Hello,

We build service robots for hotels, clinics and office lobbies, and sell them through specialist dealers. We now need a reception and guide robot. It greets visitors, answers by voice and on a 27 inch portrait touchscreen, and leads them to their room. It has a head that nods and turns, and two lit arms that swing, only to gesture. We expect to sell 200 a year. It is a mid-priced product: the finish sells it, but dealers do compare prices.

It works indoors among the public. With its arms hanging it may be 680 mm wide, 650 mm deep, 1.7 m tall and 65 kg, and must then turn on the spot within 800 mm. It must lead at 0.8 m/s, cross 10 mm sills, use 1:12 ramps and stop before a stair. It runs eight hours on a charge, at an average draw of 90 W. It backs onto our existing dock for 25.2 V packs, whose two contacts lie on the centre line, 135 and 165 mm over the floor.

Visitors aren't gentle. Without damage it must take a 100 N hand on the screen, 100 N down on the head, and 40 N m at a shoulder. With its wheels held, a forward pull of 13% of its weight at 1.5 m must not tip it over. Head and arms must give way to a hand, and the neck must have no gap for a finger. A stop button must cut all drives and hold the robot on the ramp. Staff must still be able to wheel it away with a dead battery.

Dealers' technicians will change battery, screen and wheels on site with hand tools.

We assemble and test in house, with a small machine shop, a print room and an electronics bench. Regional suppliers do castings, composites, mouldings, sheet metal, turned and milled parts, extrusions, glass, paint, plating, cable sets and circuit boards.

## Design

## What the lobby asks

I plan for 55 kg, or 540 N, with the centre of mass 20 mm ahead of the axle and 477 mm up. Both places are estimates, to be checked on scales.

- **Ramp:** 540 / 12 = 45 N. On 170 mm wheels that is 45 × 0.085 / 2 = 1.9 N m each.
- **Tipping forward:** 13% at 1.5 m needs a lever of 0.13 × 1500 = 195 mm.
- **Turning:** with the arms hanging, nothing may stand more than 400 mm from the turning axis.
- **Energy:** 8 × 90 = 720 Wh.

## Choices at the brief's limits

| Question | Option | Result |
|---|---|---|
| Where to drive | Wheels 175 mm further back, castors only in front | The front corners sweep about 465 mm: fails |
| | **Wheels in the middle, castors at both ends** | 330 mm, over the brake knob |
| Keeping the tyres down | Six rigid wheels | 10 mm under the front castors lifts the tyres 10 × 219 / 376 = 5.8 mm: no drive |
| | Sprung drive wheels | They grip, but the springs take weight off the castors, which resist tipping |
| | **Rocker** | Castor load presses the tyre down |
| Tipping forward | Castors alone | Lever 137 mm, 9.1%: fails |
| | Ballast at the rear | About 19 kg at y 205: over 65 kg in all |
| | **Steel toes ahead of the castors** | Lever 202 mm |
| Large covers | Injection moulding | Two-sided tools, up to 0.9 m long, for 200 sets a year |
| | **Vacuum forming** | One-sided tools, trimmed by router |

## Rocker and toes

Each front castor stands under a lever, 75 mm from its pivot. At 100 mm the lever lifts the nose of the wheel's swing arm through a rubber buffer. The arm measures 72 mm from pivot to nose and 108 mm to the axle. The tyre so gains 0.75 × 72 / 108 = half of the castor's load. A swing of 5° gives 108 × sin 5° = 9.4 mm each way.

The hub motors give 5 N m rated and 10 N m peak. Climbing a 10 mm sill takes an estimated 175 N: 175 × 0.085 / 2 = 7.4 N m a wheel.

Two 8 mm steel skids stand on edge under the lower plate. Their toes land at y -270 and hang 11.5 mm over the floor, so they clear the sill by 1.5 mm. With the levers taken as rigid, they touch after atan(11.5 / 113) = 5.8° of tilt. The lever is then 250 cos 5.8° - 465 sin 5.8° = 202 mm, or 13.5% at 1.5 m.

## A frame behind the screen

Two 30 x 30 profiles run from the base to the top plate, braced by a waist plate. A 100 N push at the screen's top edge, z 1158, loads that brace with at most 100 × 905 / 155 = 584 N, taking the uprights' feet as hinges. The covers aren't counted on.

## Head and arms that give way

Worm gear motors hold position without brakes, but can't be driven back. Each axis therefore has a slip clutch.

| Axis | Needs | Motor and gearing | Clutch slips at |
|---|---|---|---|
| Yaw | under 0.5 N m to accelerate | 1.8 × 3 = 5.4 N m | 1.7 × 3 = 5.1 N m |
| Pitch | 2.5 × 9.81 × 0.085 × sin 15° = 0.5 N m | 3.5 N m | 2.4 N m |
| Shoulder | at most 0.75 × 9.81 × 0.2 × sin 60° = 1.3 N m | 5.4 N m | about 4 N m |

Neck and shoulders each turn in two ball bearings. The pitch axis has one, and the motor's shaft on the other side.

Past the clutch, a 12 mm pin on the arm's shaft meets a steel post 55 mm from the axis. At 40 N m the force is 725 N. The pin bends over 37 mm: 725 × 37 / 170 = 158 MPa. The post, bored for its M8 screw, bends over 26 mm: 725 × 26 / 377 = 50 MPa. Its drawn steel yields at about 375 MPa, the hardened pin far higher.

The collar ends in a ball about the pitch axis, so the chin stays 2.5 mm from it as the head nods.

## Pieces, materials, processes

| Pieces | Material | Process, and what it asks |
|---|---|---|
| Skirt, band, hood, torso covers | ABS, 3 mm | Vacuum-formed, routed, painted; leaning walls; the torso covers get bonded blocks for screws |
| Head and arm shells | ABS, mostly 2.5 mm | Moulded, for their bosses and tabs; draft |
| Visor, ear diffusers | Polycarbonate | Moulded |
| Lower, upper and top plates, shoulder plates, skids | S355, 3 to 8 mm | Laser-cut, bent where needed |
| Waist plate, angles, unit brackets, screen support | Galvanised sheet, 1.5 to 2 mm | Laser-cut, bent; clinch nuts where threads are needed |
| Uprights, posts | Aluminium | Sawn, tapped |
| Swing arms | 6061-T6 | Milled from flat bar |
| Neck sleeve, housings | 6061-T6 | Turned |
| Shoulder shafts | C45 | Turned, with a milled flat |
| Gears | Acetal at the shoulders, aluminium at the neck; brass pinions | Turned, hobbed |

Bought: hub motors with brakes, castors, gear motors, bearings, battery, monitor, computers, wheel driver, lidar, cameras and range sensors.

## Power, stop and cables

The pack holds 25.2 × 35 = 882 Wh. Using 85% of it gives 8.3 hours. Two brass bars meet the dock, and a relay and the battery's one-way charging port keep them dead elsewhere.

The stop button opens the drive relays and lets springs apply the wheel brakes, 4 N m each. A twist-lock knob at the rear lifts both brakes by Bowden cable, with or without power.

The 12 V feed and the stop loop are tied to the uprights. The head's cables pass the neck sleeve's 18 mm bore, and each arm's pair its shaft's 8 mm bore.

## Building and servicing it

The base is built first: levers, castors, skids, posts, swing arms, sensor band and upper plate. Wheels, battery, lidar and skirt go in from below. Waist plate, hood and electronics follow, then the top plate with its drives, the side covers, head and arms. Monitor, front and back close it.

Battery and wheels come out downward once the skirt is off. The monitor needs back and front off and two screws out, then lifts from its keyholes. The head stays on.

## Check against the brief

| Target | Verdict |
|---|---|
| 680 x 650 x 1700 mm | Met: 599 x 559 x 1526 |
| 65 kg | Met by estimate: 55 |
| Turn within 800 mm | Met with the arms hanging: about 660 |
| 0.8 m/s | Met on the level: the motors allow 150 / 5 × 0.085 = 2.5 m/s, held to 1.0. **Missed** on ramps, where it is held to 0.5 so that it can stop: the front drop sensors must see further, or the buyer must accept 0.5 there, which is still to be asked |
| Stop before a stair | To be tested. It sees the floor 630 mm ahead of the castors; from 1 m/s it needs about 390 mm at a friction of 0.5, 600 at 0.3 |
| 10 mm sill | To be tested: it needs a friction of about 0.55. **Missed** from a standstill at the 0.3 to 0.5 of smoother floors, where the tyres slip: a grippier tread or more load on them has to be worked out |
| 1:12 ramp | Torque met: 1.9 of 5 N m. Clearance not shown: the toes clear its foot by only 11.5 - 113 / 12 = 2 mm, and downhill the buffers squeeze further. By how much has to be worked out; if the toes touch, they must be raised |
| Eight hours at 90 W | Met by calculation with a new battery: 8.3. **Missed** once it has aged below 720 / 750 = 96% of its capacity: to last down to 80%, the pack must hold 720 / (0.85 × 0.8 × 25.2) = 42 Ah, and room for it be found |
| Dock | Met: bars at 135 and 165 mm |
| 100 N on screen | **Missed** at its top edge: just after reversing it tips at 540 × 0.193 / 1.158 = 90 N. Rear castors 25 mm further back make that 102 N, too close while the centre of mass is an estimate and the swing arms' droop is left out. A push on the finished robot must confirm it; ballast over the axle, within the 65 kg, makes up what is missing. Elsewhere to be tested. The brakes slip at 2 × 4 / 0.085 = 94 N, so the robot rolls back |
| 100 N on head | To be tested; off centre, the pitch clutch slips to its stops |
| 40 N m at a shoulder | To be tested. Stop pin and post hold by calculation; shells and screwed joints are open |
| 13% forward pull | **Missed** at worst: 13.5% with the castors trailing, but (203 - 20) / 1500 = 12.2% just after reversing, when they lead. It tilts from 9.1% on, so a steady 13% swings it over the toes. Front castors and toes must move 60 mm forward: with rigid levers it then tilts from (137 + 60) / 1500 = 13.1% on, and the toes hold up to (310 cos 5.8° - 465 sin 5.8°) / 1500 = 17.4%. The rocker's new lengths, its give and the weight added in front have still to be worked out |
| Gives way to a hand | Met by calculation along the driven swings: 4 / 0.427 = 9 N at the arm's tip, 5.1 / 0.151 = 34 N at the helmet's side. **Missed** sideways, where an arm doesn't yield: it needs a joint that gives way outward too, still to be designed |
| Neck gap | Met between chin and collar: 2.5 mm. **Missed** below the chin, where the open space closes from 30 to about 13 mm as the head nods, with up to 2.4 / 0.06 = 40 N. A soft bellows from the chin to the collar's foot must fill it, so that it turns with the head; its drag on the nod has to be tested |
| Stop, hold on ramp | Met on a dry floor: 4 N m against 1.9, at a friction of about 0.3 or more |
| Wheel it away dead | To be tested: about 20 N |
| Service on site | **Missed** for battery and wheels: the robot must be raised for them. Dealers need a stand that lifts and holds it by its frame and can't tip, still to be worked out. Changing the screen is to be tested |
| Mid-priced | Not costed: suppliers' prices for 200 a year must be in before release |

Other weak spots:

- A sideways push at the shoulder lifts the far side at an estimated 65 N, and a push on the screen's top edge lifts the front castors below 100 N. It isn't to be leant on. Visitors will, so the castors must also stand wider; how far has to be worked out.
- The toes' 11.5 mm depends on how far the rubber buffers settle, so it is gauged on each finished robot.
- The rear drop sensors look straight down, which limits reversing to 0.2 m/s.
- There is no contact bumper. The skirt must become one, with switches in the stop loop; how hard it then hits has to be tested.

## What can still topple or pinch

None of these changes is in the model that follows. The castors, the bellows, the bumper and the arms' outward joint hold up its release; the stand must be ready before the first delivery. The base grows to 559 + 60 + 25 = 644 mm deep, the front drop sensors must look 60 mm further ahead, and the rear ones must move back 25 mm with their castors. The front corners then sweep about 360 of the 400 mm allowed, which limits how wide the castors can stand.

design.py (build123d, millimetres) builds the pieces and their assembly, and ends with product, the parts list, where each made piece names the folder of its shop programs. Part 1 of 5:

FILE: design.py
"""Reception and guide robot: 27 inch portrait touchscreen, two driven wheels, nodding and turning head, two swinging lit arms."""
import math
from bisect import bisect
from collections import defaultdict
from contextlib import contextmanager
from functools import cache
from itertools import accumulate

from build123d import *


# ---- Axes. The robot faces -y; the wheel axle lies over the origin.
WHEEL_D, WHEEL_W, TRACK = 170, 50, 430
NECK_Y, PITCH_Z = -5, 1325
SHOULDER_Y, SHOULDER_Z = -15, 1157

# ---- Covers of the base: vacuum-formed ABS, drawn in the robot's frame
SHELL = 3  # wall after forming
SEAM = 0.5
BASE_A, BASE_B, BASE_R, BASE_CORNER = 271, 275, 900, 140  # the plan at its widest: half width, half depth, radius of sides and corners
SKIRT_Z, WAIST_Z, SKIRT_LEAN, SKIRT_R = 27, 104, 12, 18
BAND_LEAN, BAND_R = 3, 6
SLIT_Z0, SLIT_Z1, SLIT_END = 222, 246, 60  # the lidar looks out between band and hood, back to this y
SONAR_X, SONAR_Z, SONAR_PITCH, SONAR_D = (48, 147, 236), 149, 18, 11
REAR_SONAR_X, DOCK_EYE_Z = 147, 195  # they watch the way to the dock
HOOD_TOP, HOOD_R = 434, 6
HOOD_ROWS = [  # z, half width, front y, rear y, y of the widest line, fullness in front and behind
    (246, 264, -268, 267, 0, 3.2, 3.2), (270, 261, -262, 259, -3, 3.3, 3.2), (300, 255, -245, 241, -10, 3.7, 3.1),
    (326, 249, -216, 218, -20, 4.6, 3.1), (346, 244, -189, 199, -28, 5.8, 3), (366, 239, -176, 177, -36, 6.8, 3),
    (390, 232, -174, 157, -42, 7.6, 3), (434, 220, -170, 112, -55, 9, 3)]
HOOD_OPENING = (150, -135, 86)  # half width, front and rear y

# ---- Covers of the torso: vacuum-formed ABS, drawn in the robot's frame
TORSO_HALF, FRONT_Y, BACK_Y, TORSO_TOP = 200, -183, 100, 1269
KNEE_Z, LEAN = 538, 5  # the front is upright to here, then leans back with the screen
BROW_Z, CREST_Y = 1183, -48  # corners of the slope over the screen
KNEE_R, BROW_R, CREST_R, NAPE_R = 150, 70, 95, 104
APRON_Z, APRON_RISE = 351, 10  # the front's lower edge follows the hood
FLANK_R, FLANK_X, FLANK_TOP = 150, 70, 1120  # the back rounds off toward the hood
SIDE_X, SIDE_R = 218, 20
HUB_D, HUB_X, HUB_HOLE = 148, 234, 48
SCREEN_W, SCREEN_H, SCREEN_Z = 336, 598, 860
RECESS, RECESS_BEVEL = 7, 9
DEPTH_WINDOW, DEPTH_Z = (132, 32), 514
MIC_SLOT, MIC_Z, MIC_TAPER, MIC_R = (118, 8), 1198, 25, 3.2  # its ends lean out toward the top; their corners are round for the cutter
GLOW_FROM, GLOW_TO, GLOW_W, GLOW_T = (-50, 1070), (-148, 472), 16, 2  # light strip on each side: y, z of its ends
LED_W, LED_T = 8, 1.5
LAP_L, LAP_REACH, LAP_DEPTH, LAP_PLAY = 580, 10, 30, 0.2  # strip on each side cover that reaches behind the front's edge
GASKET_W, GASKET_T = 6, 0.8  # foam between the front and the screen's glass

# ---- Saddle, neck and head: moulded. Head sizes are measured from the pitch axis.
WALL, DRAFT = 2.5, 1.5
CORNER_R, RIM_R, GATE_FLAT = WALL / 2, 0.5, 0.6  # inside corners, the visor's edge, and the flat that a cap's gate is sunk on
SADDLE_HALF, SADDLE_FRONT, SADDLE_REAR = 111, -87, 80
SADDLE_FOOT, SADDLE_BROW, SADDLE_CROWN = 1215, 1256, 1287
PLINTH_D, WELL_D, PLINTH_Z, PLINTH_LEAN = 144, 148, 1276, 0.1
FACE_CAMERA_Z, FACE_CAMERA_D = 1247, 8
COLLAR_D, COLLAR_Z0, COLLAR_BALL = 112, 1277.5, 65.5  # the collar flares into a ball about the pitch axis
CHIN_RING, CHIN_Z, CHIN_R = 25, 83, 110  # the chin is an arc of CHIN_R about this point, turned round z
CHIN_RIM, CHIN_MOUTH = 93, 66
VISOR_Z0, VISOR_Z1, VISOR_HALF, VISOR_TAPER, VISOR_CORNER, VISOR_LAP = 30, 136, 105, 9, 20, 5
VISOR_EDGE_Y, VISOR_BEVEL = -72, 20  # the opening has its width at this depth; its sides are bevelled, so that the chin ends in no feather edge
CROWN_RING, CROWN_Z, CROWN_R, CROWN_RIM = 45, 85, 106, 87
BRIM = [(-62, 87), (-108, 114), (-150, 127)]  # y, z along the helmet's front edge
CAP_R, CAP_Z, CAP_TOP, LAND = 98, 173, 201, 1
CAP_MAGNET, CAP_MAGNET_R, MAGNET_GAP = (10, 3), 70, 0.1
EAR_TILT, EAR_R, EAR_OUT, EAR_DOME, EAR_WALL, EAR_LEAD = 16, 38, 113, 8, 2, (0, -30)
EAR_FLANGE = 8  # the diffuser's flange reaches in under the cap's hollow, where its gate's stub has room

# ---- Arms: two moulded halves. x runs down from the shoulder axis, z outward from the face of the shaft's flange.
ARM_X = 235.5
ARM_ROWS = [  # x, front, rear, inner face, outer face, fullness, parting
    (-77, -77, 77, 8, 61, 2.6, 26), (30, -77, 77, 8, 62, 2.6, 27), (100, -73, 73, 9, 63, 2.5, 30), (170, -66, 66, 9, 62, 2.4, 32),
    (275, -53, 53, 7, 57, 2.3, 30), (330, -44, 44, 5, 50, 2.2, 26), (375, -33, 33, 3, 42, 2.2, 21), (427, -25, 25, 2, 36, 2.1, 17)]
ARM_DOMES = ((77, 1), (30, 0.87))  # rounded shoulder and tip: depth, and the share of the row's width at which each runs into the blade
ARM_BOSS_D = 142
ARM_GLOW = [(-32, 59), (115, 64), (262, 59)]  # x, z along the face of the arm's light strip
ARM_GLOW_W, ARM_GLOW_T = 12, 3
ARM_SCREWS, ARM_LEAD = (-24, 45, 150, 254), (-10, 0)  # under the light strip
ARM_TABS, ARM_TAB = {1: (10, 110, 210, 300, 365), -1: (90, 190, 285, 350)}, (1.2, 6, 4)  # x in the outer and inner half; thickness, width and reach past the seam
ARM_PEG_X, ARM_PEG, PEG_TIGHT = 390, (4, 6), 0.08  # holds the tip shut
LEAD_HOLE, LED_SOCKET = 6, (4.2, 3.2, 4.2)  # the lights' plugs, of 1.25 mm pitch, pass this hole
ARM_PLATE_D, ARM_PLATE_T = 128, 3  # bonded into the boss

# ---- Bought swivel castors
CASTOR_D, FRONT_CASTOR_D = 50, 75  # wheel diameter, behind and in front
CASTOR_W, FRONT_CASTOR_W = 20, 25  # tread width
CASTOR_H, FRONT_CASTOR_H = 70, 100  # total height, floor to plate top
CASTOR_HUB, FRONT_CASTOR_HUB = 25, 28  # hub length, between the fork's legs
CASTOR_PL = 60  # plate length
CASTOR_PW = 60  # plate width
CASTOR_PT = 2  # plate thickness
CASTOR_HX = 48  # bolt holes apart, along the plate's length
CASTOR_HY = 48  # bolt holes apart, along its width
CASTOR_HOLE = 6.2  # bolt hole
CASTOR_OFF = 23  # axle behind the swivel axis
CASTOR_AXLE = 6  # axle bolt
CASTOR_T = 2  # fork sheet thickness
CASTOR_RACE = 40  # diameter of the swivel bearing
CASTOR_RH = 8  # height of the swivel bearing

# ---- Bought worm gear motor
MOTOR_BOX_L = 58  # gearbox length
MOTOR_BOX_W = 40  # gearbox width
MOTOR_BOX_H = 33  # gearbox height
MOTOR_END = 18  # from the shaft to the gearbox's far end
MOTOR_MOTOR = 31.5  # motor diameter
MOTOR_MOTOR_L = 52  # motor length
MOTOR_SHAFT = 8  # output shaft's diameter
MOTOR_OUT = 15  # shaft beyond the mounting face
MOTOR_FLAT = 7  # shaft across its flat
MOTOR_FLAT_L = 12  # length of the flat
MOTOR_BACK = 0  # shaft beyond the other side (0 = one shaft end)
MOTOR_BOSS = 13  # diameter of the bush round the shaft
MOTOR_BOSS_H = 1  # height of that bush
MOTOR_HX = 48  # fixing holes, along the gearbox
MOTOR_HY = 30  # fixing holes, across
MOTOR_SCREW = 4  # fixing thread, metric coarse
MOTOR_DEEP = 6  # depth of the thread

# ---- Bought fan
FAN_S = 80  # side of the square frame
FAN_T = 25  # depth of the frame
FAN_P = 71.5  # pitch of the four screw holes
FAN_HOLE = 4.3  # screw hole
FAN_FL = 4  # thickness of each of the two flanges
FAN_BORE = 76.4  # air duct's inner diameter
FAN_HUB = 35  # rotor hub's diameter
FAN_BLADES = 7  # blades
FAN_ARMS = 4  # struts that hold the motor
FAN_ARM = 3  # depth of the struts
FAN_WIRE = 1.4  # lead's outer diameter

# ---- Bought stop button
STOP_D = 22  # threaded body in the hole
STOP_COLLAR = 29.5  # collar diameter
STOP_COLLAR_H = 11  # collar height
STOP_HEAD = 40  # mushroom head diameter
STOP_HEAD_H = 19  # head height
STOP_RISE = 39  # head's top above the panel, without a key
STOP_TRAVEL = 5  # travel to the latch
STOP_KEY_D = 0  # lock barrel in the head, 0 for twist release
STOP_PANEL = 2  # panel thickness that it is drawn for
STOP_MAX_PANEL = 5  # thickest panel
STOP_NUT = 29  # fixing ring diameter
STOP_NUT_H = 6  # fixing ring height
STOP_DEEP = 47  # depth behind the panel's front, without solder tabs
STOP_BLOCK_W = 10  # width of one contact block
STOP_BLOCK_L = 38  # length of the contact blocks
STOP_BLOCKS = 2  # contact blocks side by side
STOP_SCREW = 5.5  # head of a terminal screw, turned from behind (0: solder tabs)
STOP_TERM_W = 0  # solder tab's width (0: screw terminals)
STOP_TERM_T = 0  # solder tab's thickness
STOP_TERM_L = 0  # solder tab's length

# ---- Bought charging socket
SOCKET_PC = 5.4  # pins' circle
SOCKET_PIND = 1  # pin diameter
SOCKET_THREAD = 12  # thread, pitch 1 mm
SOCKET_FRONT = 9.5  # from the panel's back to the front end
SOCKET_FLANGE = 15  # flange diameter
SOCKET_FT = 2  # flange thickness
SOCKET_REAR = 12  # diameter behind the flange
SOCKET_BACK = 6.5  # from the panel's back to the insert's end
SOCKET_CUP = 3.5  # length of the solder cups
SOCKET_L = 19.5  # length overall
SOCKET_INSIDE = 9.6  # bore for the plug
SOCKET_NUT = 14  # nut across flats
SOCKET_NUTT = 2  # nut thickness

# ---- Bought cable tie with a screw eye
TIE_BUNDLE = 9  # diameter of the bundle
TIE_W = 4.8  # strap width
TIE_T = 1.3  # strap thickness
TIE_HEAD_L = 8  # head length, along the strap
TIE_HEAD_W = 10.6  # width over all, across the head or its screw eye
TIE_HEAD_H = 5.6  # head height, outward from the bundle
TIE_HOLE = 5.3  # screw hole in the eye, 0 without one
TIE_EYE_T = 1.9  # thickness of the eye, 0 without one

# ---- Bought spring pin
CROSS_D = 4  # nominal diameter: that of the drilled hole
CROSS_L = 16  # length
CROSS_WALL = 0.8  # wall thickness
CROSS_CHAMFER = 0.75  # length of the tapered ends
CROSS_SLOT = 0.48  # slot width, fitted

# ---- Bought hand release of the wheel brakes: a knob that locks with a quarter turn, two Bowden cables, and a lever on each hub motor
RELEASE_D, RELEASE_HOLE, RELEASE_DEEP, RELEASE_ROD = 22, 22.5, 55, 6  # threaded body, its hole, its depth behind the panel's front, and the knob's rod
RELEASE_FLANGE, RELEASE_NUT, RELEASE_KNOB = (30, 3), (27, 5), (32, 18)  # across and high
RELEASE_TRAVEL, SHEATH_D, WIRE_D, SHEATH_R = 15, 5, 1.5, 55  # the sheaths bend no tighter than this
BRAKE_LEVER, BRAKE_LEVER_T, BRAKE_LANE, BRAKE_ANCHOR = 45, 3, -29.5, 25  # the wire's radius, its place from the wheel's middle, and where its sheath ends

# ---- Bought slot nut with a sprung ball
NUT_L, NUT_END = 20, 7  # length along the slot, and from the thread's axis to the near end
NUT_W, NUT_B, NUT_EDGE = 13.5, 5.6, 3.2  # width and thickness under the lips, and height of the upright sides
NUT_NECK, NUT_RIB, NUT_BALL = 7.8, 1.6, 3.5  # width and height of the rib in the opening, and the ball's diameter

# ---- Bought ring terminal, with its spacer and washers
LUG_HOLE, LUG_B, LUG_T = 4.3, 8.5, 0.8  # the ring's hole, outer diameter and thickness
LUG_F, LUG_H, LUG_SLEEVE = 7.8, 10.5, 4.9  # from the screw's axis to the sleeve; the sleeve's length and diameter
LUG_BARREL, LUG_BARREL_L = 4, 4.8
LUG_SPACER, LOCK_WASHER, LARGE_WASHER = (8, 4.3, 5), (7.6, 4.6, 0.9), (12, 4.3, 1)  # outside, bore, thickness

# ---- Bought self-clinching nuts and standoffs, for threads in thin sheet
CLINCH = {3: (4.2, 6.3, 1.5), 4: (5.4, 7.9, 2), 6: (8.7, 11, 4)}  # hole, diameter and height of the body
CLINCH_STANDOFF = 10

# ---- Chassis
LOWER_Z, LOWER_T, POST_D, POST_L, UPPER_T, WAIST_T = CASTOR_H, 4, 20, 176, 3, 2
FLOOR_Z = LOWER_Z + LOWER_T
UPPER_Z = FLOOR_Z + POST_L
DECK_Z = UPPER_Z + UPPER_T
WAIST_PLATE_Z = DECK_Z + POST_L
END_THREAD = (16, 19)  # M6 in both ends of posts and rods: depth of thread and of drill
LOWER_POST, UPPER_POST_X, UPPER_POST_Y = (115, 105), 138, (-115, 5)
REAR_CASTOR, FRONT_CASTOR, CASTOR_ROOM, FRONT_CASTOR_ROOM = (120, 196), (140, -180), 104, 126  # rooms in the skirt
CASTOR_WINDOW, CASTOR_WINDOW_OUT = (110, 106), 6  # in the lower plate; it lies so far outward, where the wheel rises into it with its lever
# On each side the front castor shares its load with the drive wheel, as on a rocker. The castor stands under a lever that swings across the robot, so that a sill's blow
# doesn't turn it; the lever lifts the nose of the wheel's swing arm, and so presses the tyre down with half of the castor's load, however far either has moved.
# The pivot stands high: each newton of thrust adds 0.9 to the tyres, and braking takes as much off, of which the weight thrown on the front castors gives most back.
# A 10 mm strip takes 7.7 of the wheel's travel, the foot or crest of a 1:12 ramp 6.
SWING_X, PIVOT_Y, PIVOT_Z, DROOP, BUMP = 165, -108, 97, 5, 5  # degrees of swing: the wheel drops and rises 9.4
PIVOT_D, PIVOT_L, PIVOT_THREAD, BUSH_D = 12, 40, (10, 3, 16), 14  # shoulder screw ISO 7379: thread, length of its neck, and of both
PIVOT_T, PIVOT_FOOT, PIVOT_SCREWS = 4, 46, (-14, 0, 14)
LEVER_X, LEVER_Z, LEVER_W, LEVER_L, LEVER_T, LEVER_BOSS, LEVER_DROP = 65, 86, 80, 125, 4, 10.5, 5  # lifted, the lever drops so many degrees onto the plate
LEVER_BLOCK, LEVER_SCREWS, LEVER_THREAD = (40, 69.5, 22), (14, 22), (14, 17)
BUFFER_D, BUFFER_H, BUFFER_STUD, NOSE_T = 20, 15, (6, 15), 16
BUFFER_SQUEEZE = 3  # the robot's weight presses the buffer's dome this flat; the nose stands lower by as much, so that the chassis rides level
NOSE_Z = FRONT_CASTOR_H + LEVER_T + BUFFER_H - BUFFER_SQUEEZE
# Two anti-tip skids stand on edge under the lower plate. Their toes clear a sill, and meet the floor when the robot is pulled forward; their tails reach back between the posts
SKID_T, SKID_DEPTH, SKID_CLEAR, SKID_TOE = 8, 25, 11.5, (9, 12)  # the toe's height over the floor, and its depth at tip and root
SKID_TIP, SKID_FRONT, SKID_INSTEP, SKID_HEEL, SKID_KNEE, SKID_TAIL = -272, -254, -242, -232, -214, 58  # y along the skid; the tip stays inside the base's plan
SKID_X, SKID_TAIL_X, SKID_CRANK_Y, SKID_CRANK, SKID_BEND_R = LEVER_X, 121, -160, 25, 20  # it runs between lidar and castor, then cranks out round the battery
SKID_SCREW_Y, SKID_THREAD = (-247, -118, -66, 48), (10, 13)
SKID_TAB_Y, SKID_TAB, SKID_TAB_LEAD, SKID_PLAY = -228, (16, 3.5), 1, (0.8, 0.5)  # a tab locates it in the plate, and takes a blow on the toe; its play across and along
SKID_SLOT_Y, SKID_SLOT, SKIRT_SWING = -226, (14, 44), 20  # the skirt is hooked over the toes, and swung up by so many degrees
ROD_Y, ROD_D, ROD_TOP_D, ROD_HOLE, STOP_T = 45, 12, 25, 18, 5
CARRIER_T, CARRIER_BOSS, CARRIER_TAIL, CARRIER_WELL = 29.5, 13, 16.5, (126, -50, 30)  # the well in the lower plate: inner x, front and rear y
CARRIER_TOP = PIVOT_Z + CARRIER_BOSS
AXLE_D, AXLE_FLAT, AXLE_SCREWS, CLAMP, CLAMP_GAP = 15, 6.5, (-15, 15), (25, 44, 8), 1
WHEEL_PLUG, WHEEL_PLUG_HOLE, FLOOR_WAY, FLOOR_WAY_D, BATTERY_SOCKETS = (150, 80), (30, 12), (0, 185), 32, (12, 11)
BATTERY, BATTERY_Y, PAD, PAD_X, PAD_SQUEEZE = (180, 210, 90), 45, (40, 30, 5), 62, 1.6
STRAP_Y, STRAP_HOLE, STRAP_T, CRADLE_Y, CRADLE_L, CRADLE_DEPTH, CRADLE_HOLES = (-25, 75), 114, 2, 28, 138, 28, (102, 24)
BATTERY_Z = LOWER_Z - CRADLE_DEPTH + PAD[2] - PAD_SQUEEZE
STRAP_H = BATTERY_Z + BATTERY[2] + PAD[2] - PAD_SQUEEZE - FLOOR_Z
LIDAR_Y, LIDAR_Z, LIDAR_D, LIDAR_HOLES, LIDAR_WALL, LIDAR_T = -170, 203, 76, 20, -125, 3
# The front drop sensors look out through the lidar slit, at the floor 630 ahead of the castors and just outside the wheels.
# From 1 m/s, with 50 ms to react, it stops in 390 at a friction of 0.5, and in 600 at 0.3. On a ramp the inertial sensor holds it to 0.5 m/s: down 1:12 it stops in 350 at 0.4.
# Those at the rear look straight down: it reverses only to dock, at 0.2 m/s.
DROP_FRONT, DROP_TURN, DROP_TILT, DROP_UP, DROP_FOOT, DROP_T = (175, -140), 6, 67, 21, (14, -15), 3
DROP_REAR, DROP_HOLES, DROP_WINDOW, DROP_NOTCH = (56, 232), 16, (22, 12, 3), (28, 110)  # the notch in the upper plate: from and to, along the beam
SKIRT_POSTS, BAND_BRACKET_X, LONG_STANDOFF = (205, 112, 225), 257, 40
CABLE_HOLE, CABLE_HOLE_D = (30, 104), 40
CONTACT_Z, CONTACT_L, CONTACT_W, CONTACT_HOLES, SWITCH_X, SWITCH_D = (135, 165), 90, 10, 30, 95, 23
CONTACT_R, CONTACT_THREAD, TERMINAL_HOLE, LUG_TURN, RELEASE_X = 2, (6.5, 7.7), 8.5, 40, 190
BOX, BOX_Y, SHEET = (204, 140, 40), -55, 1.5
BOX_HOLE_D, BOX_HOLES = 12, [(21 * k, 15) for k in range(-2, 3)]
CHASSIS_BOARD, CHASSIS_BOARD_X, BODY_BOARD, BOARD_T, BOARD_R, BOARD_EDGE, SHORT_STANDOFF = (130, 130), -32, (130, 130), 1.6, 3, 5, 8
CONVERTER, CONVERTER_X, WHEEL_DRIVER, NAVIGATOR = (74, 58, 32), 66, (136, 97, 31), (115, 80, 35)
CHASSIS_PLUGS = {"battery": (-42, 54), "wheels": (42, 54), "switch": (-32.5, 25), "converter": (-32.5, 15), "dock": (-56, 41), "charger": (-52, 32), "charge": (-47, -11),
                 "left brake": (54, 2), "right brake": (54, -8), "driver": (-54, -20), "navigator": (-54, -29), "sonars": (-54, -38), "rear sonars": (-54, -47),
                 **{f"drop {k + 1}": (-44 + 14 * k, -56) for k in range(4)}, "dock eye": (12, -56), "stop": (26, -56), "release": (38, -56)}
BODY_PLUGS = {"12 V": (-57, -7), "monitor feed": (-29, 43), "host feed": (-5, 43), "navigator feed": (19, 43), "stop": (-56, -35), "host": (56, -3), "fan": (56, -15),
              "right motor": (-42, 27), "yaw motor": (-14, 27), "pitch motor": (14, 27), "left motor": (42, 27),
              "right angle": (-21, -43), "yaw angle": (-7, -43), "pitch angle": (7, -43), "left angle": (21, -43),
              "right side": (-45, -57), "right arm": (-28, -57), "right ear": (-11, -57), "left ear": (11, -57), "left arm": (28, -57), "left side": (45, -57)}

# ---- Torso frame
UPRIGHT, PROFILE, TOP_Z, PLATE_T = (75, 67), 30, 1207, 4
UPRIGHT_L = TOP_Z - DECK_Z
SLOT_W, SLOT_LIP, SLOT_WIDE, SLOT_DEEP, CORE_D, CORE_THREAD = 8.2, 2.1, 16.5, 9, 6.8, 20  # 30 x 30 profile, slot 8
WAIST_SCREW_Z, TIE_Z, SUPPORT_SCREW_Z, BACK_SCREW_Z = 408, 530, (760, 960), (680, 1100)
UNIT_X, UNIT_Y, UNIT_Z, UNIT_L, UNIT_SCREWS = 144, -45, 560, 164, (-40, 40)  # brackets for wheel driver and navigation computer
CABLE_WAYS, CABLE_WAY_D = [(-80, 0), (125, 34)], 20  # through the top plate
MONITOR, MONITOR_FRONT, MONITOR_BACK, VESA = (366, 628, 24), 10.5, 49.5, (50, 100)  # VESA 200 x 100; depths from the front's face
SUPPORT_L, SUPPORT_LIP, SUPPORT_SCREWS, HOST, HOST_UP, BODY_BOARD_UP = 310, 26, [(y, -16) for y in (-135, 0, 135)], (150, 104, 28), 97, -25
HOOK, HOOK_HEAD, KEYHOLE = (5.5, 2, 6), (8.5, 2.4), (10, 5.8, 8)  # DIN 923 M4: the shoulder's diameter and length, and the thread's length; the keyhole's eye, slot and rise
BLOCK, BLOCK_LONG, BLOCK_SHORT, INSERT_HOLE = 20, 32, 15, (5, 11)  # bonded into the covers; hole for an M4 heat-set insert
ANGLE_W, ANGLE_LEG, ANGLE_FOOT, ANGLE_HOLE, ANGLE_PITCH, ANGLE_T = 44, 34, 26, 22, 12, 2
SIDE_ANGLE_Y, CAMERA_FOOT_X, FRONT_BLOCK_X, DEPTH_CAMERA, DEPTH_SCREWS = -90, 85, 115, (124, 26, 28), 45
WEDGE_X, WEDGE_Y, WEDGE_Z = 172, -62, 1226
HATCH, HATCH_Z, HATCH_OPENING, HATCH_SCREWS = (124, 300), 870, (96, 220), (42, 132)
FAN_UP, SPEAKER, SPEAKER_W, SPEAKER_HOLES, STOP_Z, STOP_HOLE = 55, (135, 1070), 66, 26.5, 1125, 22.3

# ---- Gear drives of neck and shoulders
MODULE, GEAR_TEETH, PINION_TEETH, FACE, BACKLASH = 1.5, 60, 20, 8, 0.15
CENTRES = MODULE * (GEAR_TEETH + PINION_TEETH) / 2
MOTOR_HOLES = [(MOTOR_END - MOTOR_BOX_L / 2 + i * MOTOR_HX / 2, j * MOTOR_HY / 2) for i in (-1, 1) for j in (-1, 1)]
FLAT_R, BORE_PLAY = MOTOR_FLAT - MOTOR_SHAFT / 2, 0.04
PINION_HUB_D, PINION_Z0, PINION_SCREW_Z, PINION_Z1 = 20, 4.5, 7.7, 11  # from the motor's face
HOUSING_THREAD, READER_THREAD, FLANGE_THREAD = (11, 13), (7, 9), (8, 10)  # depth of thread and of drill
READER_HOLES, READER_BACK, READER_T, READER_SEAT = 9, 6, 6, 4.5
YAW_STOP_PIN, ARM_STOP_PIN, GLUE_PLAY = (6, 20), (12, 60), 0.02
SHOULDER_BEARING, NECK_BEARING, PITCH_BEARING = (15, 28, 7), (30, 42, 7), (8, 16, 5)  # 6902, 6806, 688
JOURNAL_TIGHT, SEAT_PLAY, SEAT_LEAD = 0.008, 0.02, 0.4  # inner rings are pressed on (k5), outer rings slide in (H7) over a chamfer
RELIEF, RELIEF_RAMP, END_PLAY = 0.3, 1, 0.03  # a shaft is this much thinner between its seats, and at its end
SHOULDER_MAGNET, YAW_MAGNET, PITCH_MAGNET, MAGNET_T = 22, 40, 15, 4

# Slip clutches on the head's two motors, from the motor's face: a disc spring squeezes the driven piece between the hub's flange and a keyed washer.
# On two faces of radius 9.3, at a friction of 0.15, yaw slips at 1.7 N m (600 N) and pitch at 2.4 N m (850 N), both under their gearbox's rating.
SLIP_FACE_D, SLIP_D, SLIP_FLAT, SLIP_Z, SLIP_END, SLIP_NUT = 24, 12, 5, 22, 31, (18, 6)
SLIP_SPRING, SLIP_SPRINGS = (25, 12.2), {"Yaw": (0.7, 0.9), "Pitch": (0.9, 1.1)}  # thickness, and height as pressed from 1.6

# Shoulder: z outward from the plate's outer face, x down
PLATE_X, PLATE_SCREWS, PLATE_BLOCKS = SIDE_X - SHELL - BLOCK_LONG, (19, 28), (75, 60)
HOUSING_D, HOUSING_END, HOUSING_PILOT, HOUSING_SCREWS = 52, -44, 32, 21
STOP_PIN_Z, STOP_PIN_R, STOP_POST, STOP_POST_R, STOP_POST_TURN, STOP_POST_THREAD = 26, 5, (16, 32), 57, 60, (18, 22)
SHAFT_D, SHAFT_BORE, SHAFT_END, SHAFT_SEAT, CLUTCH_D, CLUTCH_OD, WASHER_T = 15, 8, -52, -5, 18, 36, 1
GEAR_Z, CLUTCH_PLAY, CLUTCH_FLAT, WASHER_PLAY = PINION_Z1 - PLATE_T, 0.04, 8, 0.1
CLUTCH_COLLAR = GEAR_Z + FACE + WASHER_T
FLANGE_D, FLANGE_T, FLANGE_SCREWS, STOP_TURN = 44, 12, 16, 22.5
FLANGE_Z = ARM_X - PLATE_X

# Yaw: z up from the top plate's upper face
NECK_HOUSING_D, NECK_PILOT, NECK_FLANGE_D, NECK_SCREWS, SADDLE_SCREWS = 66, 46, 90, 28, 40
NECK_HOUSING_H = PLINTH_Z - WALL - TOP_Z - PLATE_T
SLEEVE_D, SLEEVE_BORE, SLEEVE_END, SLEEVE_FLANGE_D, SLEEVE_TOP, FORK_SCREWS = 30, 18, -30, 68, 70, (10, 27)
YAW_HUB_D, YAW_HUB_L, YAW_STOP_R, YAW_STOP = 50, 10, 33, 50

# Pitch: from the pitch axis
FORK_HALF, FORK_T, FORK_CHEEK = 24, 3, 22
FORK_Z = TOP_Z + PLATE_T + SLEEVE_TOP + WALL - PITCH_Z
HEAD_T, CHEEK_X, CARRIER_Z, CARRIER_WINDOW, CHIN_SCREWS = 3, 40, 24, (27.5, 33), 68
TRUNNION_D, TRUNNION_FLANGE, TRUNNION_SCREWS, TRUNNION_T, HUB_FLANGE, HUB_SCREWS, CHEEK_LOW = 16, 32, 12, 3, 42, 17, -23
BRIDGE_FRONT, BRIDGE_REAR, BRIDGE_TOP, BRIDGE_SCREWS, CROWN_SCREWS = -68, 58, 141.5, (20, 13), (20, 35)
DISPLAY, DISPLAY_Z, DISPLAY_SCREWS = (165, 100, 8), 82, (55, 35)


# ======================================================================== shared shapes
UP, DOWN = (Align.CENTER, Align.CENTER, Align.MIN), (Align.CENTER, Align.CENTER, Align.MAX)
PITCHES = {3: 0.5, 4: 0.7, 5: 0.8, 6: 1, 8: 1.25}
CLEAR = {3: 3.4, 4: 4.5, 5: 5.5, 6: 6.6, 8: 9}


def tan(degrees):
    return math.tan(math.radians(degrees))


def up(z):
    return Pos(0, 0, z)


def polar(r, *degrees):
    return [(r * math.cos(math.radians(a)), r * math.sin(math.radians(a))) for a in degrees]


def corners(x, y, at=(0, 0)):
    return [(at[0] + i * x, at[1] + j * y) for i in (-1, 1) for j in (-1, 1)]


def outline(points, plane=Plane.XY):
    """A face through (u, v) or (u, v, radius of that corner)."""
    with BuildSketch() as sketch:
        with BuildLine():
            Polyline([p[:2] for p in points], close=True)
        make_face()
        for p in points:
            if len(p) > 2:
                fillet(sketch.vertices().sort_by_distance((*p[:2], 0))[0], p[2])
    face = sketch.face()
    return plane * (face if face.normal_at().Z > 0 else -face)


def holes(d, points, plane=Plane.XY, depth=None):
    """Cuts round holes in the piece being built: through, or from the plane against its normal."""
    discs = [plane * Pos(*p) * Face(Wire.make_circle(d / 2)) for p in points]
    extrude(discs, amount=-(depth or 2000), both=depth is None, mode=Mode.SUBTRACT)


def strip(points, t, plane, r=None):
    """The section of a bent sheet: the metal lies left of the path, and the inner radius is r, or one thickness."""
    path, r = [Vector(*p) for p in points], r or t
    ways = [(b - a).normalized() for a, b in zip(path, path[1:])]
    near, far = [], []
    for p, a, b in zip(path, [ways[0], *ways], [*ways, ways[-1]]):
        q, turn = p + Vector(-a.Y - b.Y, a.X + b.X) * (t / (1 + a.dot(b))), a.cross(b).Z
        bend = abs(turn) > 1e-6
        near.append((p.X, p.Y, *[r + t if turn > 0 else r] * bend))
        far.append((q.X, q.Y, *[r if turn > 0 else r + t] * bend))
    return outline(near + far[::-1], plane)


def turned(points):
    """Adds a body of revolution about z to the piece being built, from (radius, z) or (radius, z, fillet)."""
    revolve(outline(points, Plane.XZ), Axis.Z)


def tube(d, bore, z0, z1):
    turned([(bore / 2, z0), (d / 2, z0), (d / 2, z1), (bore / 2, z1)])


def tapped(d, points, plane, thread, drill):
    """Blind tapped holes: the thread at its major diameter, and the tap drill below it."""
    holes(d, points, plane, thread)
    holes(d - PITCHES[d], points, plane, drill)


def teeth(count):
    """A spur gear's involute outline, with a tooth on +x."""
    pitch = MODULE * count / 2
    base, root, tip = pitch * math.cos(math.radians(20)), pitch - 1.25 * MODULE, pitch + MODULE
    involute = lambda r: math.tan(a := math.acos(min(base / r, 1))) - a
    half = lambda r: math.degrees((math.pi * MODULE / 2 - BACKLASH) / (2 * pitch) + involute(pitch) - involute(r))
    edges = []
    for k in range(count):
        at = lambda r, side, k=k: polar(r, 360 * k / count + side * half(r))[0]
        edges += [Edge.make_three_point_arc(at(root, -1), at(pitch, -1), at(tip, -1)), Edge.make_line(at(tip, -1), at(tip, 1)),
                  Edge.make_three_point_arc(at(tip, 1), at(pitch, 1), at(root, 1)), Edge.make_line(at(root, 1), at(root, -1, k + 1))]
    return Face(Wire(edges))


def d_bore(turn=0):
    """The section that fits a gear motor's shaft, with the flat on +x."""
    with BuildSketch() as bore:
        Circle((MOTOR_SHAFT + BORE_PLAY) / 2)
        split(bisect_by=Plane.YZ.offset(FLAT_R + BORE_PLAY / 2), keep=Keep.BOTTOM)
    return bore.face().rotate(Axis.Z, turn)


def slab(x0, x1, y0, y1, z0, z1):
    return Solid.make_box(x1 - x0, y1 - y0, z1 - z0, Plane((x0, y0, z0)))


def oval(turn, a, b, n):
    """A point of a rounded square: n = 2 is an ellipse, 9 nearly a rectangle."""
    c, s = math.cos(turn), math.sin(turn)
    r = (abs(c) ** n + abs(s) ** n) ** (-1 / n)
    return Vector(a * r * c, b * r * s)


def blend(rows, x):
    """The row at x, on curves that pass through the given rows without overshooting them."""
    rates = [[(v - u) / (b[0] - a[0]) for u, v in zip(a, b)] for a, b in zip(rows, rows[1:])]
    slopes = [rates[0], *([2 * p * q / (p + q) if p * q > 0 else 0 for p, q in zip(a, b)] for a, b in zip(rates, rates[1:])), rates[-1]]
    if not rows[0][0] < x < rows[-1][0]:
        k = 0 if x <= rows[0][0] else -1
        return [v + s * (x - rows[k][0]) for v, s in zip(rows[k], slopes[k])]
    k = bisect([r[0] for r in rows], x) - 1
    h = rows[k + 1][0] - rows[k][0]
    t = (x - rows[k][0]) / h
    return [(1 + 2 * t) * (1 - t) ** 2 * a + t * (1 - t) ** 2 * h * p + t * t * (3 - 2 * t) * b + t * t * (t - 1) * h * q
            for a, b, p, q in zip(rows[k], rows[k + 1], slopes[k], slopes[k + 1])]


# ======================================================================== covers of the base
@cache
def base_plan(inset=0):
    """The rounded square of the base: four flat arcs and four corner radii."""
    with BuildSketch() as plan:
        Rectangle(2 * BASE_A + 10, 2 * BASE_B + 10)
        for centre, turn in (((BASE_A - BASE_R, 0), 180), ((BASE_R - BASE_A, 0), 0), ((0, BASE_B - BASE_R), -90), ((0, BASE_R - BASE_B), 90)):
            with Locations(Location(centre, turn)):
                Circle(BASE_R - inset, mode=Mode.INTERSECT)
        fillet(plan.vertices(), BASE_CORNER - inset)
    return plan.face()


def base_cone(z0, z1, lean, inset):
    """The plan of the base from z0 to z1, leaning in as it leaves the waist."""
    with BuildPart() as cone:
        with BuildSketch(Plane((0, 0, z0), (1, 0, 0), (0, 0, z1 - z0))):
            add(base_plan(inset + (z0 - WAIST_Z) * math.copysign(tan(lean), z1 - z0)))
        extrude(amount=abs(z1 - z0), taper=lean)
    return cone.part


def on_band(x, z, side=-1):
    """A plane on the band's outside, in front (-1) or behind (1), its z pointing out."""
    rim = base_plan((z - WAIST_Z) * tan(BAND_LEAN)).outer_wire()
    point = Vector(rim.closest_points(Edge.make_line((x, 0), (x, side * 2 * BASE_B)))[0])
    out = (point - rim.edges().sort_by(lambda e: e.distance_to(point))[0].arc_center).normalized()
    return Plane(point + Vector(0, 0, z), (-out.Y, out.X, 0), out + Vector(0, 0, tan(BAND_LEAN)))


@cache
def skirt_body(wall=0, past=0):
    with BuildPart() as body:
        add(base_cone(WAIST_Z + past, SKIRT_Z + wall, SKIRT_LEAN, wall * math.hypot(1, tan(SKIRT_LEAN))))
        fillet(body.faces().sort_by(Axis.Z)[0].edges(), SKIRT_R - wall)
    return body.part


@cache
def band_body(wall=0, past=0):
    with BuildPart() as step:  # the band rises to the hood behind the lidar slit
        add(base_cone(SLIT_Z0 - 20, SLIT_Z1 - SEAM - wall, BAND_LEAN, wall + 1))
        split(bisect_by=Plane((0, SLIT_END + wall * math.hypot(1, tan(20)), SLIT_Z0), (1, 0, 0), (0, 1, -tan(20))))
        fillet(step.edges() - step.faces().sort_by(Axis.Z)[0].edges(), BAND_R - wall)
    with BuildPart() as body:
        add(base_cone(WAIST_Z + SEAM - past, SLIT_Z0 - wall, BAND_LEAN, wall))
        fillet(body.faces().sort_by(Axis.Z)[-1].edges(), BAND_R - wall)
        add(step.part)
    return body.part


def hood_skin(turn, z):
    """A point of the hood, and the way out from it."""
    def point(t, h):
        _, a, front, rear, mid, n_front, n_rear = blend(HOOD_ROWS, h)
        return oval(t, a, *((rear - mid, n_rear) if math.sin(t) > 0 else (mid - front, n_front))) + Vector(0, mid, h)

    return point(turn, z), (point(turn + 0.01, z) - point(turn - 0.01, z)).cross(point(turn, z + 2) - point(turn, z - 2)).normalized()


def hood_rib(turn, wall, past):
    """The hood's profile at one place of its round: up the wall, then over the rounded edge to the flat top."""
    low, high = SLIT_Z1, HOOD_TOP
    for _ in range(4):
        low, high = SLIT_Z1 - past + wall * hood_skin(turn, low)[1].Z, HOOD_TOP - HOOD_R + HOOD_R * hood_skin(turn, high)[1].Z
    skin = [hood_skin(turn, low + (high - low) * k / 18) for k in range(19)]
    point, out = skin[-1]
    edge = [point - out * HOOD_R + (out * (4 - k) + Vector(0, 0, k)).normalized() * (HOOD_R - wall) for k in range(1, 5)]
    rib = [p - n * wall for p, n in skin] + edge
    rib[0].Z, rib[-1].Z = SLIT_Z1 - past, HOOD_TOP - wall
    return rib


@cache
def hood_body(wall=0, past=0):
    ribs = [hood_rib(2 * math.pi * k / 64, wall, past) for k in range(64)]
    rings = [Wire([Edge.make_spline(list(ring), periodic=True, parameters=list(range(65)))]) for ring in zip(*ribs)]
    return Solid(Shell([*Shell.make_loft(rings[:19]).faces(), *Shell.make_loft(rings[18:]).faces(), Face(rings[0]), Face(rings[-1])]))


SONARS = [on_band(s * x, SONAR_Z) for s in (-1, 1) for x in SONAR_X]
REAR_SONARS, DOCK_EYE = [on_band(s * REAR_SONAR_X, SONAR_Z, 1) for s in (1, -1)], on_band(0, DOCK_EYE_Z, 1)
SONAR_EYES = [(0, s * SONAR_PITCH / 2) for s in (-1, 1)]
CONTACTS = [on_band(0, z, 1) for z in CONTACT_Z]
CONTACT_SCREWS = [(s * CONTACT_HOLES, 0) for s in (-1, 1)]
SWITCH_AT, SOCKET_AT, RELEASE_AT = (on_band(x, SONAR_Z, 1) for x in (SWITCH_X, -SWITCH_X, RELEASE_X))
BAND_HOLES = [(p * Pos(*e), SONAR_D) for p in SONARS + REAR_SONARS for e in SONAR_EYES] + [(p * Pos(*e), CLEAR[4]) for p in CONTACTS for e in CONTACT_SCREWS] + [
    *((p.location, TERMINAL_HOLE) for p in CONTACTS), (DOCK_EYE.location, SONAR_D), (SWITCH_AT.location, SWITCH_D), (SOCKET_AT.location, SOCKET_THREAD + 0.2), (RELEASE_AT.location, RELEASE_HOLE)]
FRONT_CASTORS, REAR_CASTORS = ([(-x, y), (x, y)] for x, y in (FRONT_CASTOR, REAR_CASTOR))
CASTOR_SWAY, LOWER_POSTS = 3, corners(*LOWER_POST)  # a front castor moves so far sideways with its lever
RODS, DROPS, UPRIGHTS, WHEEL_PLUGS = ([(-x, y), (x, y)] for x, y in ((SWING_X, ROD_Y), DROP_REAR, UPRIGHT, WHEEL_PLUG))
UPPER_POSTS = [(s * UPPER_POST_X, y) for s in (-1, 1) for y in UPPER_POST_Y]
CABLE_HOLES = [(s * CABLE_HOLE[0], CABLE_HOLE[1]) for s in (-1, 1)]
SKIRT_SCREWS = corners(*SKIRT_POSTS[:2]) + [(0, s * SKIRT_POSTS[2]) for s in (-1, 1)]


def skirt_openings():
    with BuildSketch() as openings:
        with Locations(*FRONT_CASTORS):
            SlotCenterToCenter(2 * CASTOR_SWAY, FRONT_CASTOR_ROOM)
        with Locations(*REAR_CASTORS):
            Circle(CASTOR_ROOM / 2)
        with GridLocations(TRACK, 0, 2, 1):
            RectangleRounded(WHEEL_W + 10, WHEEL_D - 12, 8)
        with Locations(*DROPS):
            RectangleRounded(24, 16, 5)
        with Locations((-SKID_X, SKID_SLOT_Y), (SKID_X, SKID_SLOT_Y)):
            RectangleRounded(*SKID_SLOT, 4)
    return openings.sketch


def make_skirt():
    with BuildPart() as skirt:
        add(skirt_body())
        add(skirt_body(SHELL, 1), mode=Mode.SUBTRACT)
        extrude(skirt_openings(), amount=SKIRT_Z + 12, mode=Mode.SUBTRACT)
        holes(CLEAR[4], SKIRT_SCREWS, Plane.XY.offset(SKIRT_Z + 10), 20)
    return skirt.part


def band_openings():
    with BuildSketch() as openings:
        with Locations((0, LIDAR_Y)):
            Circle(LIDAR_D / 2 + 3)
        with Locations(*LOWER_POSTS):
            Circle(POST_D / 2 + 1)
        with Locations(*RODS):
            Circle(ROD_TOP_D / 2 + 1.5)
        with Locations((0, CABLE_HOLE[1])):
            SlotCenterToCenter(2 * CABLE_HOLE[0], CABLE_HOLE_D + 12)
    return openings.sketch


def make_band():
    with BuildPart() as band:
        add(band_body())
        add(band_body(SHELL, 1), mode=Mode.SUBTRACT)
        extrude(Pos(0, 0, SLIT_Z0 - 10) * band_openings(), amount=50, mode=Mode.SUBTRACT)
        add([Solid.make_cylinder(d / 2, 12, Plane(place * Pos(0, 0, -7))) for place, d in BAND_HOLES], mode=Mode.SUBTRACT)
    return band.part


SIDE_ANGLES = [Plane((s * PLATE_X, SIDE_ANGLE_Y, HOOD_TOP), (0, -s, 0), (0, 0, 1)) for s in (-1, 1)]  # y points out
ANGLE_SCREWS = [(s * ANGLE_PITCH, 9 - ANGLE_FOOT) for s in (-1, 1)]
CAMERA_Y = FRONT_Y + SHELL + BLOCK_LONG + ANGLE_T
CAMERA_SCREWS = [(s * CAMERA_FOOT_X, CAMERA_Y - 10) for s in (-1, 1)]
HOOD_SCREWS = [tuple(p.from_local_coords(q))[:2] for p in SIDE_ANGLES for q in ANGLE_SCREWS] + CAMERA_SCREWS


def hood_opening():
    half, front, rear = HOOD_OPENING
    return outline([(-half, front, 12), (half, front, 12), (half, rear, 50), (-half, rear, 50)])

def make_hood():
    with BuildPart() as hood:
        add(hood_body())
        add(hood_body(SHELL, 1), mode=Mode.SUBTRACT)
        extrude(Pos(0, 0, HOOD_TOP - 5) * hood_opening(), amount=10, mode=Mode.SUBTRACT)
        holes(CLEAR[4], HOOD_SCREWS, Plane.XY.offset(HOOD_TOP + 1), 5)
    return hood.part


# ======================================================================== covers of the torso
BROW_Y = FRONT_Y + (BROW_Z - KNEE_Z) * tan(LEAN)
SLOPE = math.degrees(math.atan2(TORSO_TOP - BROW_Z, CREST_Y - BROW_Y))
FOOT_Z = HOOD_TOP + SEAM
SCREEN = Plane((0, FRONT_Y + (SCREEN_Z - KNEE_Z) * tan(LEAN), SCREEN_Z), (1, 0, 0), (0, -1, tan(LEAN)))  # the front's face, z pointing out
FRONT = Plane.XZ.offset(-FRONT_Y)
BACK = Plane((0, BACK_Y, 0), (-1, 0, 0), (0, 1, 0))
FLANK_RUN = (TORSO_HALF - FLANK_X) / (FLANK_TOP - FOOT_Z)


@cache
def torso_profile(wall=0):
    """The torso from the side, running on below the hood."""
    face = outline([(FRONT_Y, 200), (BACK_Y, 200), (BACK_Y, TORSO_TOP, NAPE_R), (CREST_Y, TORSO_TOP, CREST_R), (BROW_Y, BROW_Z, BROW_R), (FRONT_Y, KNEE_Z, KNEE_R)], Plane.YZ)
    return Face(face.outer_wire().offset_2d(-wall, Kind.INTERSECTION)) if wall else face


def torso_prism(wall=0, half=300):
    return Solid.extrude(Pos(-half, 0, 0) * torso_profile(wall), (2 * half, 0, 0))


@cache
def front_body(wall=0):
    """The front with the bevelled recess round the screen."""
    grow = wall * tan(math.degrees(math.atan2(RECESS, RECESS_BEVEL)) / 2)
    with BuildPart() as body:
        add(torso_prism(wall))
        for depth, more in ((RECESS, 2), (-RECESS, 2 + 2 * RECESS_BEVEL)):
            with BuildSketch(SCREEN.offset(-depth - wall)):
                RectangleRounded(SCREEN_W + 2 * (more + grow), SCREEN_H + 2 * (more + grow), more + grow + 3)
        loft(ruled=True, mode=Mode.SUBTRACT)
        depths = lambda e: [-wall - SCREEN.to_local_coords(e @ t).Z for t in (0, 1)]
        inner = lambda: [e for e in body.edges() if abs((e @ 0).X) < TORSO_HALF]
        fillet([e for e in inner() if max(depths(e)) < RECESS - 1], 6 - wall)
        fillet([e for e in inner() if min(depths(e)) > RECESS - 0.01], 2 + wall)
    return body.part


@cache
def back_body(wall=0):
    """The back, whose corners round off more and more toward the hood."""
    z0, r = 380, FLANK_R - wall
    x0, y0 = FLANK_X + (z0 - FOOT_Z) * FLANK_RUN, BACK_Y - FLANK_R
    with BuildPart() as body:
        add(torso_prism(wall))
        with BuildSketch(Plane.XY.offset(z0)) as corner:
            with Locations((x0, y0)):
                Rectangle(400, 400, align=Align.MIN)
                Circle(r, mode=Mode.SUBTRACT)
        waste = Solid.extrude(corner.sketch.face(), Vector(FLANK_RUN, 0, 1) * (FLANK_TOP + 30 - z0))
        add([waste, waste.mirror(Plane.YZ)], mode=Mode.SUBTRACT)
        add(slab(-400, 400, NECK_Y - 30, 200, z0 + 10, 1400), mode=Mode.INTERSECT)
    return body.part


@cache
def side_body(wall=0):
    """The right side cover with its rounded edge and shoulder hub."""
    with BuildPart() as body:
        with BuildSketch(Plane.YZ.offset(SIDE_X - wall)):
            add(Plane.YZ.to_local_coords(torso_profile(wall)))
            with BuildSketch(mode=Mode.SUBTRACT):
                with Locations((BACK_Y - FLANK_R - wall, FLANK_TOP)):
                    Rectangle(300, 1000, align=(Align.MIN, Align.MAX))
                    Ellipse(FLANK_R, FLANK_R / FLANK_RUN, mode=Mode.SUBTRACT)
            split(bisect_by=Plane.XZ.offset(-(FOOT_Z - 25)), keep=Keep.BOTTOM)
        extrude(amount=-(SIDE_R + 10), dir=(1, 0, 0))
        fillet(body.faces().sort_by(Axis.X)[-1].edges().sort_by(Axis.Z)[1:], SIDE_R - wall)
        hub = outline([(0, SIDE_X - 8), (HUB_D / 2 + 1 - wall, SIDE_X - 8), (HUB_D / 2 - 2 - wall, HUB_X - wall, 7 - wall), (0, HUB_X - wall)],
                      Plane((0, SHOULDER_Y, SHOULDER_Z), (0, 1, 0), (0, 0, -1)))
        revolve(hub, Axis((0, SHOULDER_Y, SHOULDER_Z), (1, 0, 0)))
    return body.part


GLOW_WAY = Vector(0, GLOW_FROM[0] - GLOW_TO[0], GLOW_FROM[1] - GLOW_TO[1])
GLOW_L = round(GLOW_WAY.length)


def glow_plane(side):
    return Plane(Vector(side * SIDE_X, *GLOW_TO) + GLOW_WAY / 2, GLOW_WAY, (side, 0, 0))


FRONT_NOTCH_Z = BROW_Z + (SADDLE_FRONT - BROW_Y) * tan(SLOPE)
BACK_NOTCH_Z = TORSO_TOP - NAPE_R + math.sqrt(NAPE_R ** 2 - (SADDLE_REAR - BACK_Y + NAPE_R) ** 2) - SEAM


def saddle_notch(low):
    """Front and back are cut away round the saddle, so that each comes off with the head in place"""
    half = lambda z: SADDLE_HALF + 1 + SEAM - (z - SADDLE_FOOT) * tan(2)
    return outline([(-half(low), low, 11), (half(low), low, 11), (half(SADDLE_CROWN), SADDLE_CROWN), (-half(SADDLE_CROWN), SADDLE_CROWN)])


def apron_edge():
    return Edge.make_three_point_arc((-TORSO_HALF, APRON_Z), (0, APRON_Z + APRON_RISE), (TORSO_HALF, APRON_Z))


def front_openings():
    """As seen from the front: x, z."""
    middle = SCREEN.offset(-RECESS).origin.Z
    with BuildSketch() as openings:
        with Locations((0, middle)):
            RectangleRounded(SCREEN_W + 1, round(SCREEN_H * math.cos(math.radians(LEAN))) + 1, 4)
        with Locations((0, DEPTH_Z)):
            SlotOverall(*DEPTH_WINDOW)
        top, low = MIC_SLOT[0] / 2, MIC_SLOT[0] / 2 - MIC_SLOT[1] * tan(MIC_TAPER)
        add(outline([(x, MIC_Z + k * MIC_SLOT[1] / 2, MIC_R) for x, k in ((-low, -1), (low, -1), (top, 1), (-top, 1))]))
    return openings.sketch


def make_front():
    with BuildPart() as front:
        add(front_body())
        add(front_body(SHELL), mode=Mode.SUBTRACT)
        add(slab(-TORSO_HALF, TORSO_HALF, -300, NECK_Y - SEAM / 2, APRON_Z, 1400), mode=Mode.INTERSECT)
        under_apron = Face(Wire([apron_edge(), Edge.make_line(apron_edge() @ 1, apron_edge() @ 0)]))
        extrude([Plane.XZ * f for f in (*front_openings().faces(), saddle_notch(FRONT_NOTCH_Z), under_apron)], amount=300, both=True, mode=Mode.SUBTRACT)
    return front.part


def make_apron_return():
    """Closes the wedge between the apron's edge and the hood: y, z."""
    def hood_front(z):
        _, a, front, _, mid, n, _ = blend(HOOD_ROWS, z)
        return mid - (mid - front) * (1 - ((TORSO_HALF - SHELL) / a) ** n) ** (1 / n) - SEAM, z

    knee = HOOD_ROWS[-3][0]
    with BuildPart() as piece:
        with BuildSketch():
            with BuildLine():
                ThreePointArc(*map(hood_front, (APRON_Z, (APRON_Z + knee) / 2, knee)))
                ThreePointArc(*map(hood_front, (knee, (knee + FOOT_Z) / 2, FOOT_Z)))
                Polyline(hood_front(FOOT_Z), (FRONT_Y + SHELL, FOOT_Z), (FRONT_Y + SHELL, APRON_Z), hood_front(APRON_Z))
            make_face()
        extrude(amount=SHELL, dir=(0, 0, 1))
    return piece.part


def lap_outline():
    """x outward from the front's edge, y inward from its face."""
    near, wall = SHELL + LAP_PLAY, SIDE_X - SHELL - TORSO_HALF
    return [(-LAP_REACH, near + 1), (3 - LAP_REACH, near), (0, near), (wall, SIDE_R), (wall, LAP_DEPTH), (wall - SHELL, LAP_DEPTH),
            (wall - SHELL, SIDE_R + 1), (-1, near + SHELL), (-LAP_REACH, near + SHELL)]


def make_lap_strip():
    with BuildPart() as lap:
        extrude(outline(lap_outline()), amount=LAP_L / 2, both=True)
    return lap.part


BACK_SCREWS = [(x, z) for x, _ in UPRIGHTS for z in BACK_SCREW_Z]
HATCH_HOLES = corners(*HATCH_SCREWS, (0, HATCH_Z))
FAN_SCREWS = corners(FAN_P / 2, FAN_P / 2, (0, FAN_UP))
SPEAKERS = [(s * SPEAKER[0], SPEAKER[1]) for s in (-1, 1)]
BACK_HOLES = [(CLEAR[5], BACK_SCREWS), (CLEAR[4], HATCH_HOLES), (CLEAR[3], [p for at in SPEAKERS for p in corners(SPEAKER_HOLES, SPEAKER_HOLES, at)])]


def back_openings():
    """Hatch, speaker slots and stop button: x, z."""
    with BuildSketch() as openings:
        with Locations((0, HATCH_Z)):
            RectangleRounded(*HATCH_OPENING, 8)
        with Locations((0, STOP_Z)):
            Circle(STOP_HOLE / 2)
        for x, z in SPEAKERS:
            for row, length in zip(range(-2, 3), (40, 52, 56, 52, 40)):
                with Locations((x, z + 9 * row)):
                    SlotOverall(length, 5)
    return openings.sketch


def make_back():
    with BuildPart() as back:
        add(back_body())
        add(back_body(SHELL), mode=Mode.SUBTRACT)
        add(slab(-TORSO_HALF, TORSO_HALF, NECK_Y + SEAM / 2, 300, FOOT_Z, 1400), mode=Mode.INTERSECT)
        extrude([BACK * f for f in (*back_openings().faces(), saddle_notch(BACK_NOTCH_Z))], amount=300, both=True, mode=Mode.SUBTRACT)
        for d, points in BACK_HOLES:
            holes(d, points, BACK)
    return back.part


def side_openings():
    """Hole for the shaft's flange and slot for the LED strip: y, z."""
    with BuildSketch() as openings:
        with Locations((SHOULDER_Y, SHOULDER_Z)):
            Circle(HUB_HOLE / 2)
        with Locations((GLOW_TO[0] + GLOW_WAY.Y / 2, GLOW_TO[1] + GLOW_WAY.Z / 2)):
            SlotCenterToCenter(GLOW_L, LED_W + 1, rotation=math.degrees(math.atan2(GLOW_WAY.Z, GLOW_WAY.Y)))
    return openings.sketch


@cache
def make_right_side():
    with BuildPart() as side:
        add(side_body())
        add(side_body(SHELL), mode=Mode.SUBTRACT)
        add(slab(TORSO_HALF + SEAM, 300, -300, 300, FOOT_Z, 1400), mode=Mode.INTERSECT)
        extrude(Plane.YZ * side_openings(), amount=300, mode=Mode.SUBTRACT)
    return side.part


def make_left_side():
    with BuildPart() as side:
        add(make_right_side().mirror(Plane.YZ))
    return side.part


def make_side_light():
    with BuildPart() as diffuser:
        with BuildSketch():
            SlotCenterToCenter(GLOW_L, GLOW_W)
        extrude(amount=GLOW_T)
    return diffuser.part


def make_depth_window():
    with BuildPart() as window:
        with BuildSketch():
            SlotOverall(DEPTH_WINDOW[0] - 0.2, DEPTH_WINDOW[1] - 0.2)
        extrude(amount=SHELL)
    return window.part


def make_hatch():
    with BuildPart() as hatch:
        with BuildSketch():
            RectangleRounded(*HATCH, 10)
            for row in range(-3, 4):  # outlet over the fan, inlet below it
                with Locations((0, FAN_UP + 9 * row)):
                    SlotOverall(round(2 * math.sqrt(38 ** 2 - (9 * row) ** 2)), 5, mode=Mode.SUBTRACT)
                with Locations((0, -FAN_UP + 9 * row)):
                    SlotOverall(76, 5, mode=Mode.SUBTRACT)
        extrude(amount=SHELL)
        holes(CLEAR[4], corners(*HATCH_SCREWS))
        holes(5.8, FAN_SCREWS)
    return hatch.part


def block(length, d, depth=None):
    """Bonded into a cover while both lie in a fixture that has the frame's holes; the hole opens at z = 0."""
    with BuildPart() as piece:
        Box(BLOCK, BLOCK, length, align=DOWN)
        holes(d, [(0, 0)], depth=depth)
    return piece.part


def make_long_block():
    return block(BLOCK_LONG, *INSERT_HOLE)


def make_hatch_block():
    return block(BLOCK_SHORT, INSERT_HOLE[0])


def make_back_block():
    return block(BLOCK_SHORT, CLEAR[5])


WEDGE_L = round(WEDGE_Y - BROW_Y - (WEDGE_Z - BROW_Z + (SHELL + 0.1) * math.hypot(1, tan(SLOPE))) / tan(SLOPE), 1)


def make_wedge_block():
    with BuildPart() as wedge:
        add(block(40, *INSERT_HOLE))
        split(bisect_by=Plane((0, 0, -WEDGE_L), z_dir=(0, -1 / tan(SLOPE), 1)))
    return wedge.part


# ======================================================================== saddle and head
@cache
def saddle_arch(wall=0):
    with BuildPart() as body:
        with BuildSketch(Plane.XY.offset(SADDLE_FOOT)):
            with Locations((0, (SADDLE_FRONT + SADDLE_REAR) / 2)):
                RectangleRounded(2 * (SADDLE_HALF + 1 - wall), SADDLE_REAR - SADDLE_FRONT - 2 * wall, 10 - wall)
        extrude(amount=90, taper=2)
        rise, half = SADDLE_CROWN - SADDLE_BROW, NECK_Y + 10 - SADDLE_FRONT
        r = (half * half + rise * rise) / (2 * rise)
        with Locations((0, NECK_Y + 10, SADDLE_CROWN - r)):
            Cylinder(r - wall, 300, rotation=(0, 90, 0), mode=Mode.INTERSECT)
        fillet(body.faces().sort_by(Axis.Z)[-1].edges(), 4.5 - wall)
    return body.part


def neck_cone(r, level, low, high, lean, round_low=0, round_high=0):
    """A cone about the neck, of radius r at a level; low and high are measured from there, and it widens upward by lean."""
    rim = [(r + z * lean, z, *[edge] * bool(edge)) for z, edge in ((low, round_low), (high, round_high))]
    return Solid.revolve(outline([(0, low), *rim, (0, high)], Plane.YZ), 360, Axis.Z).translate((0, NECK_Y, level))


def round_opening(body):
    """Rounds the edge along which a cone passes through the saddle's arch."""
    fillet(body.faces().filter_by(GeomType.CYLINDER).sort_by(SortBy.AREA)[-1].inner_wires()[0].edges(), CORNER_R)


def saddle_body():
    """The neck stands on a level plinth, sunk into the crown and proud of the brow."""
    with BuildPart() as body:
        add(saddle_arch())
        add(neck_cone(PLINTH_D / 2, PLINTH_Z, -30, 15, -PLINTH_LEAN))
        round_opening(body)
        add(neck_cone(WELL_D / 2, PLINTH_Z, 0, 20, PLINTH_LEAN, round_low=CORNER_R), mode=Mode.SUBTRACT)
    return body.part


def saddle_room(wall):
    level = PLINTH_Z - wall
    with BuildPart() as room:
        add(saddle_arch(wall))
        add(neck_cone(WELL_D / 2 + wall, level, -30, 20, PLINTH_LEAN), mode=Mode.SUBTRACT)
        round_opening(room)
        add(saddle_arch(wall).split(Plane.XY.offset(level), Keep.BOTTOM))
        add(neck_cone(PLINTH_D / 2 - wall, level, -30, 0, -PLINTH_LEAN, round_high=CORNER_R))
    return room.part
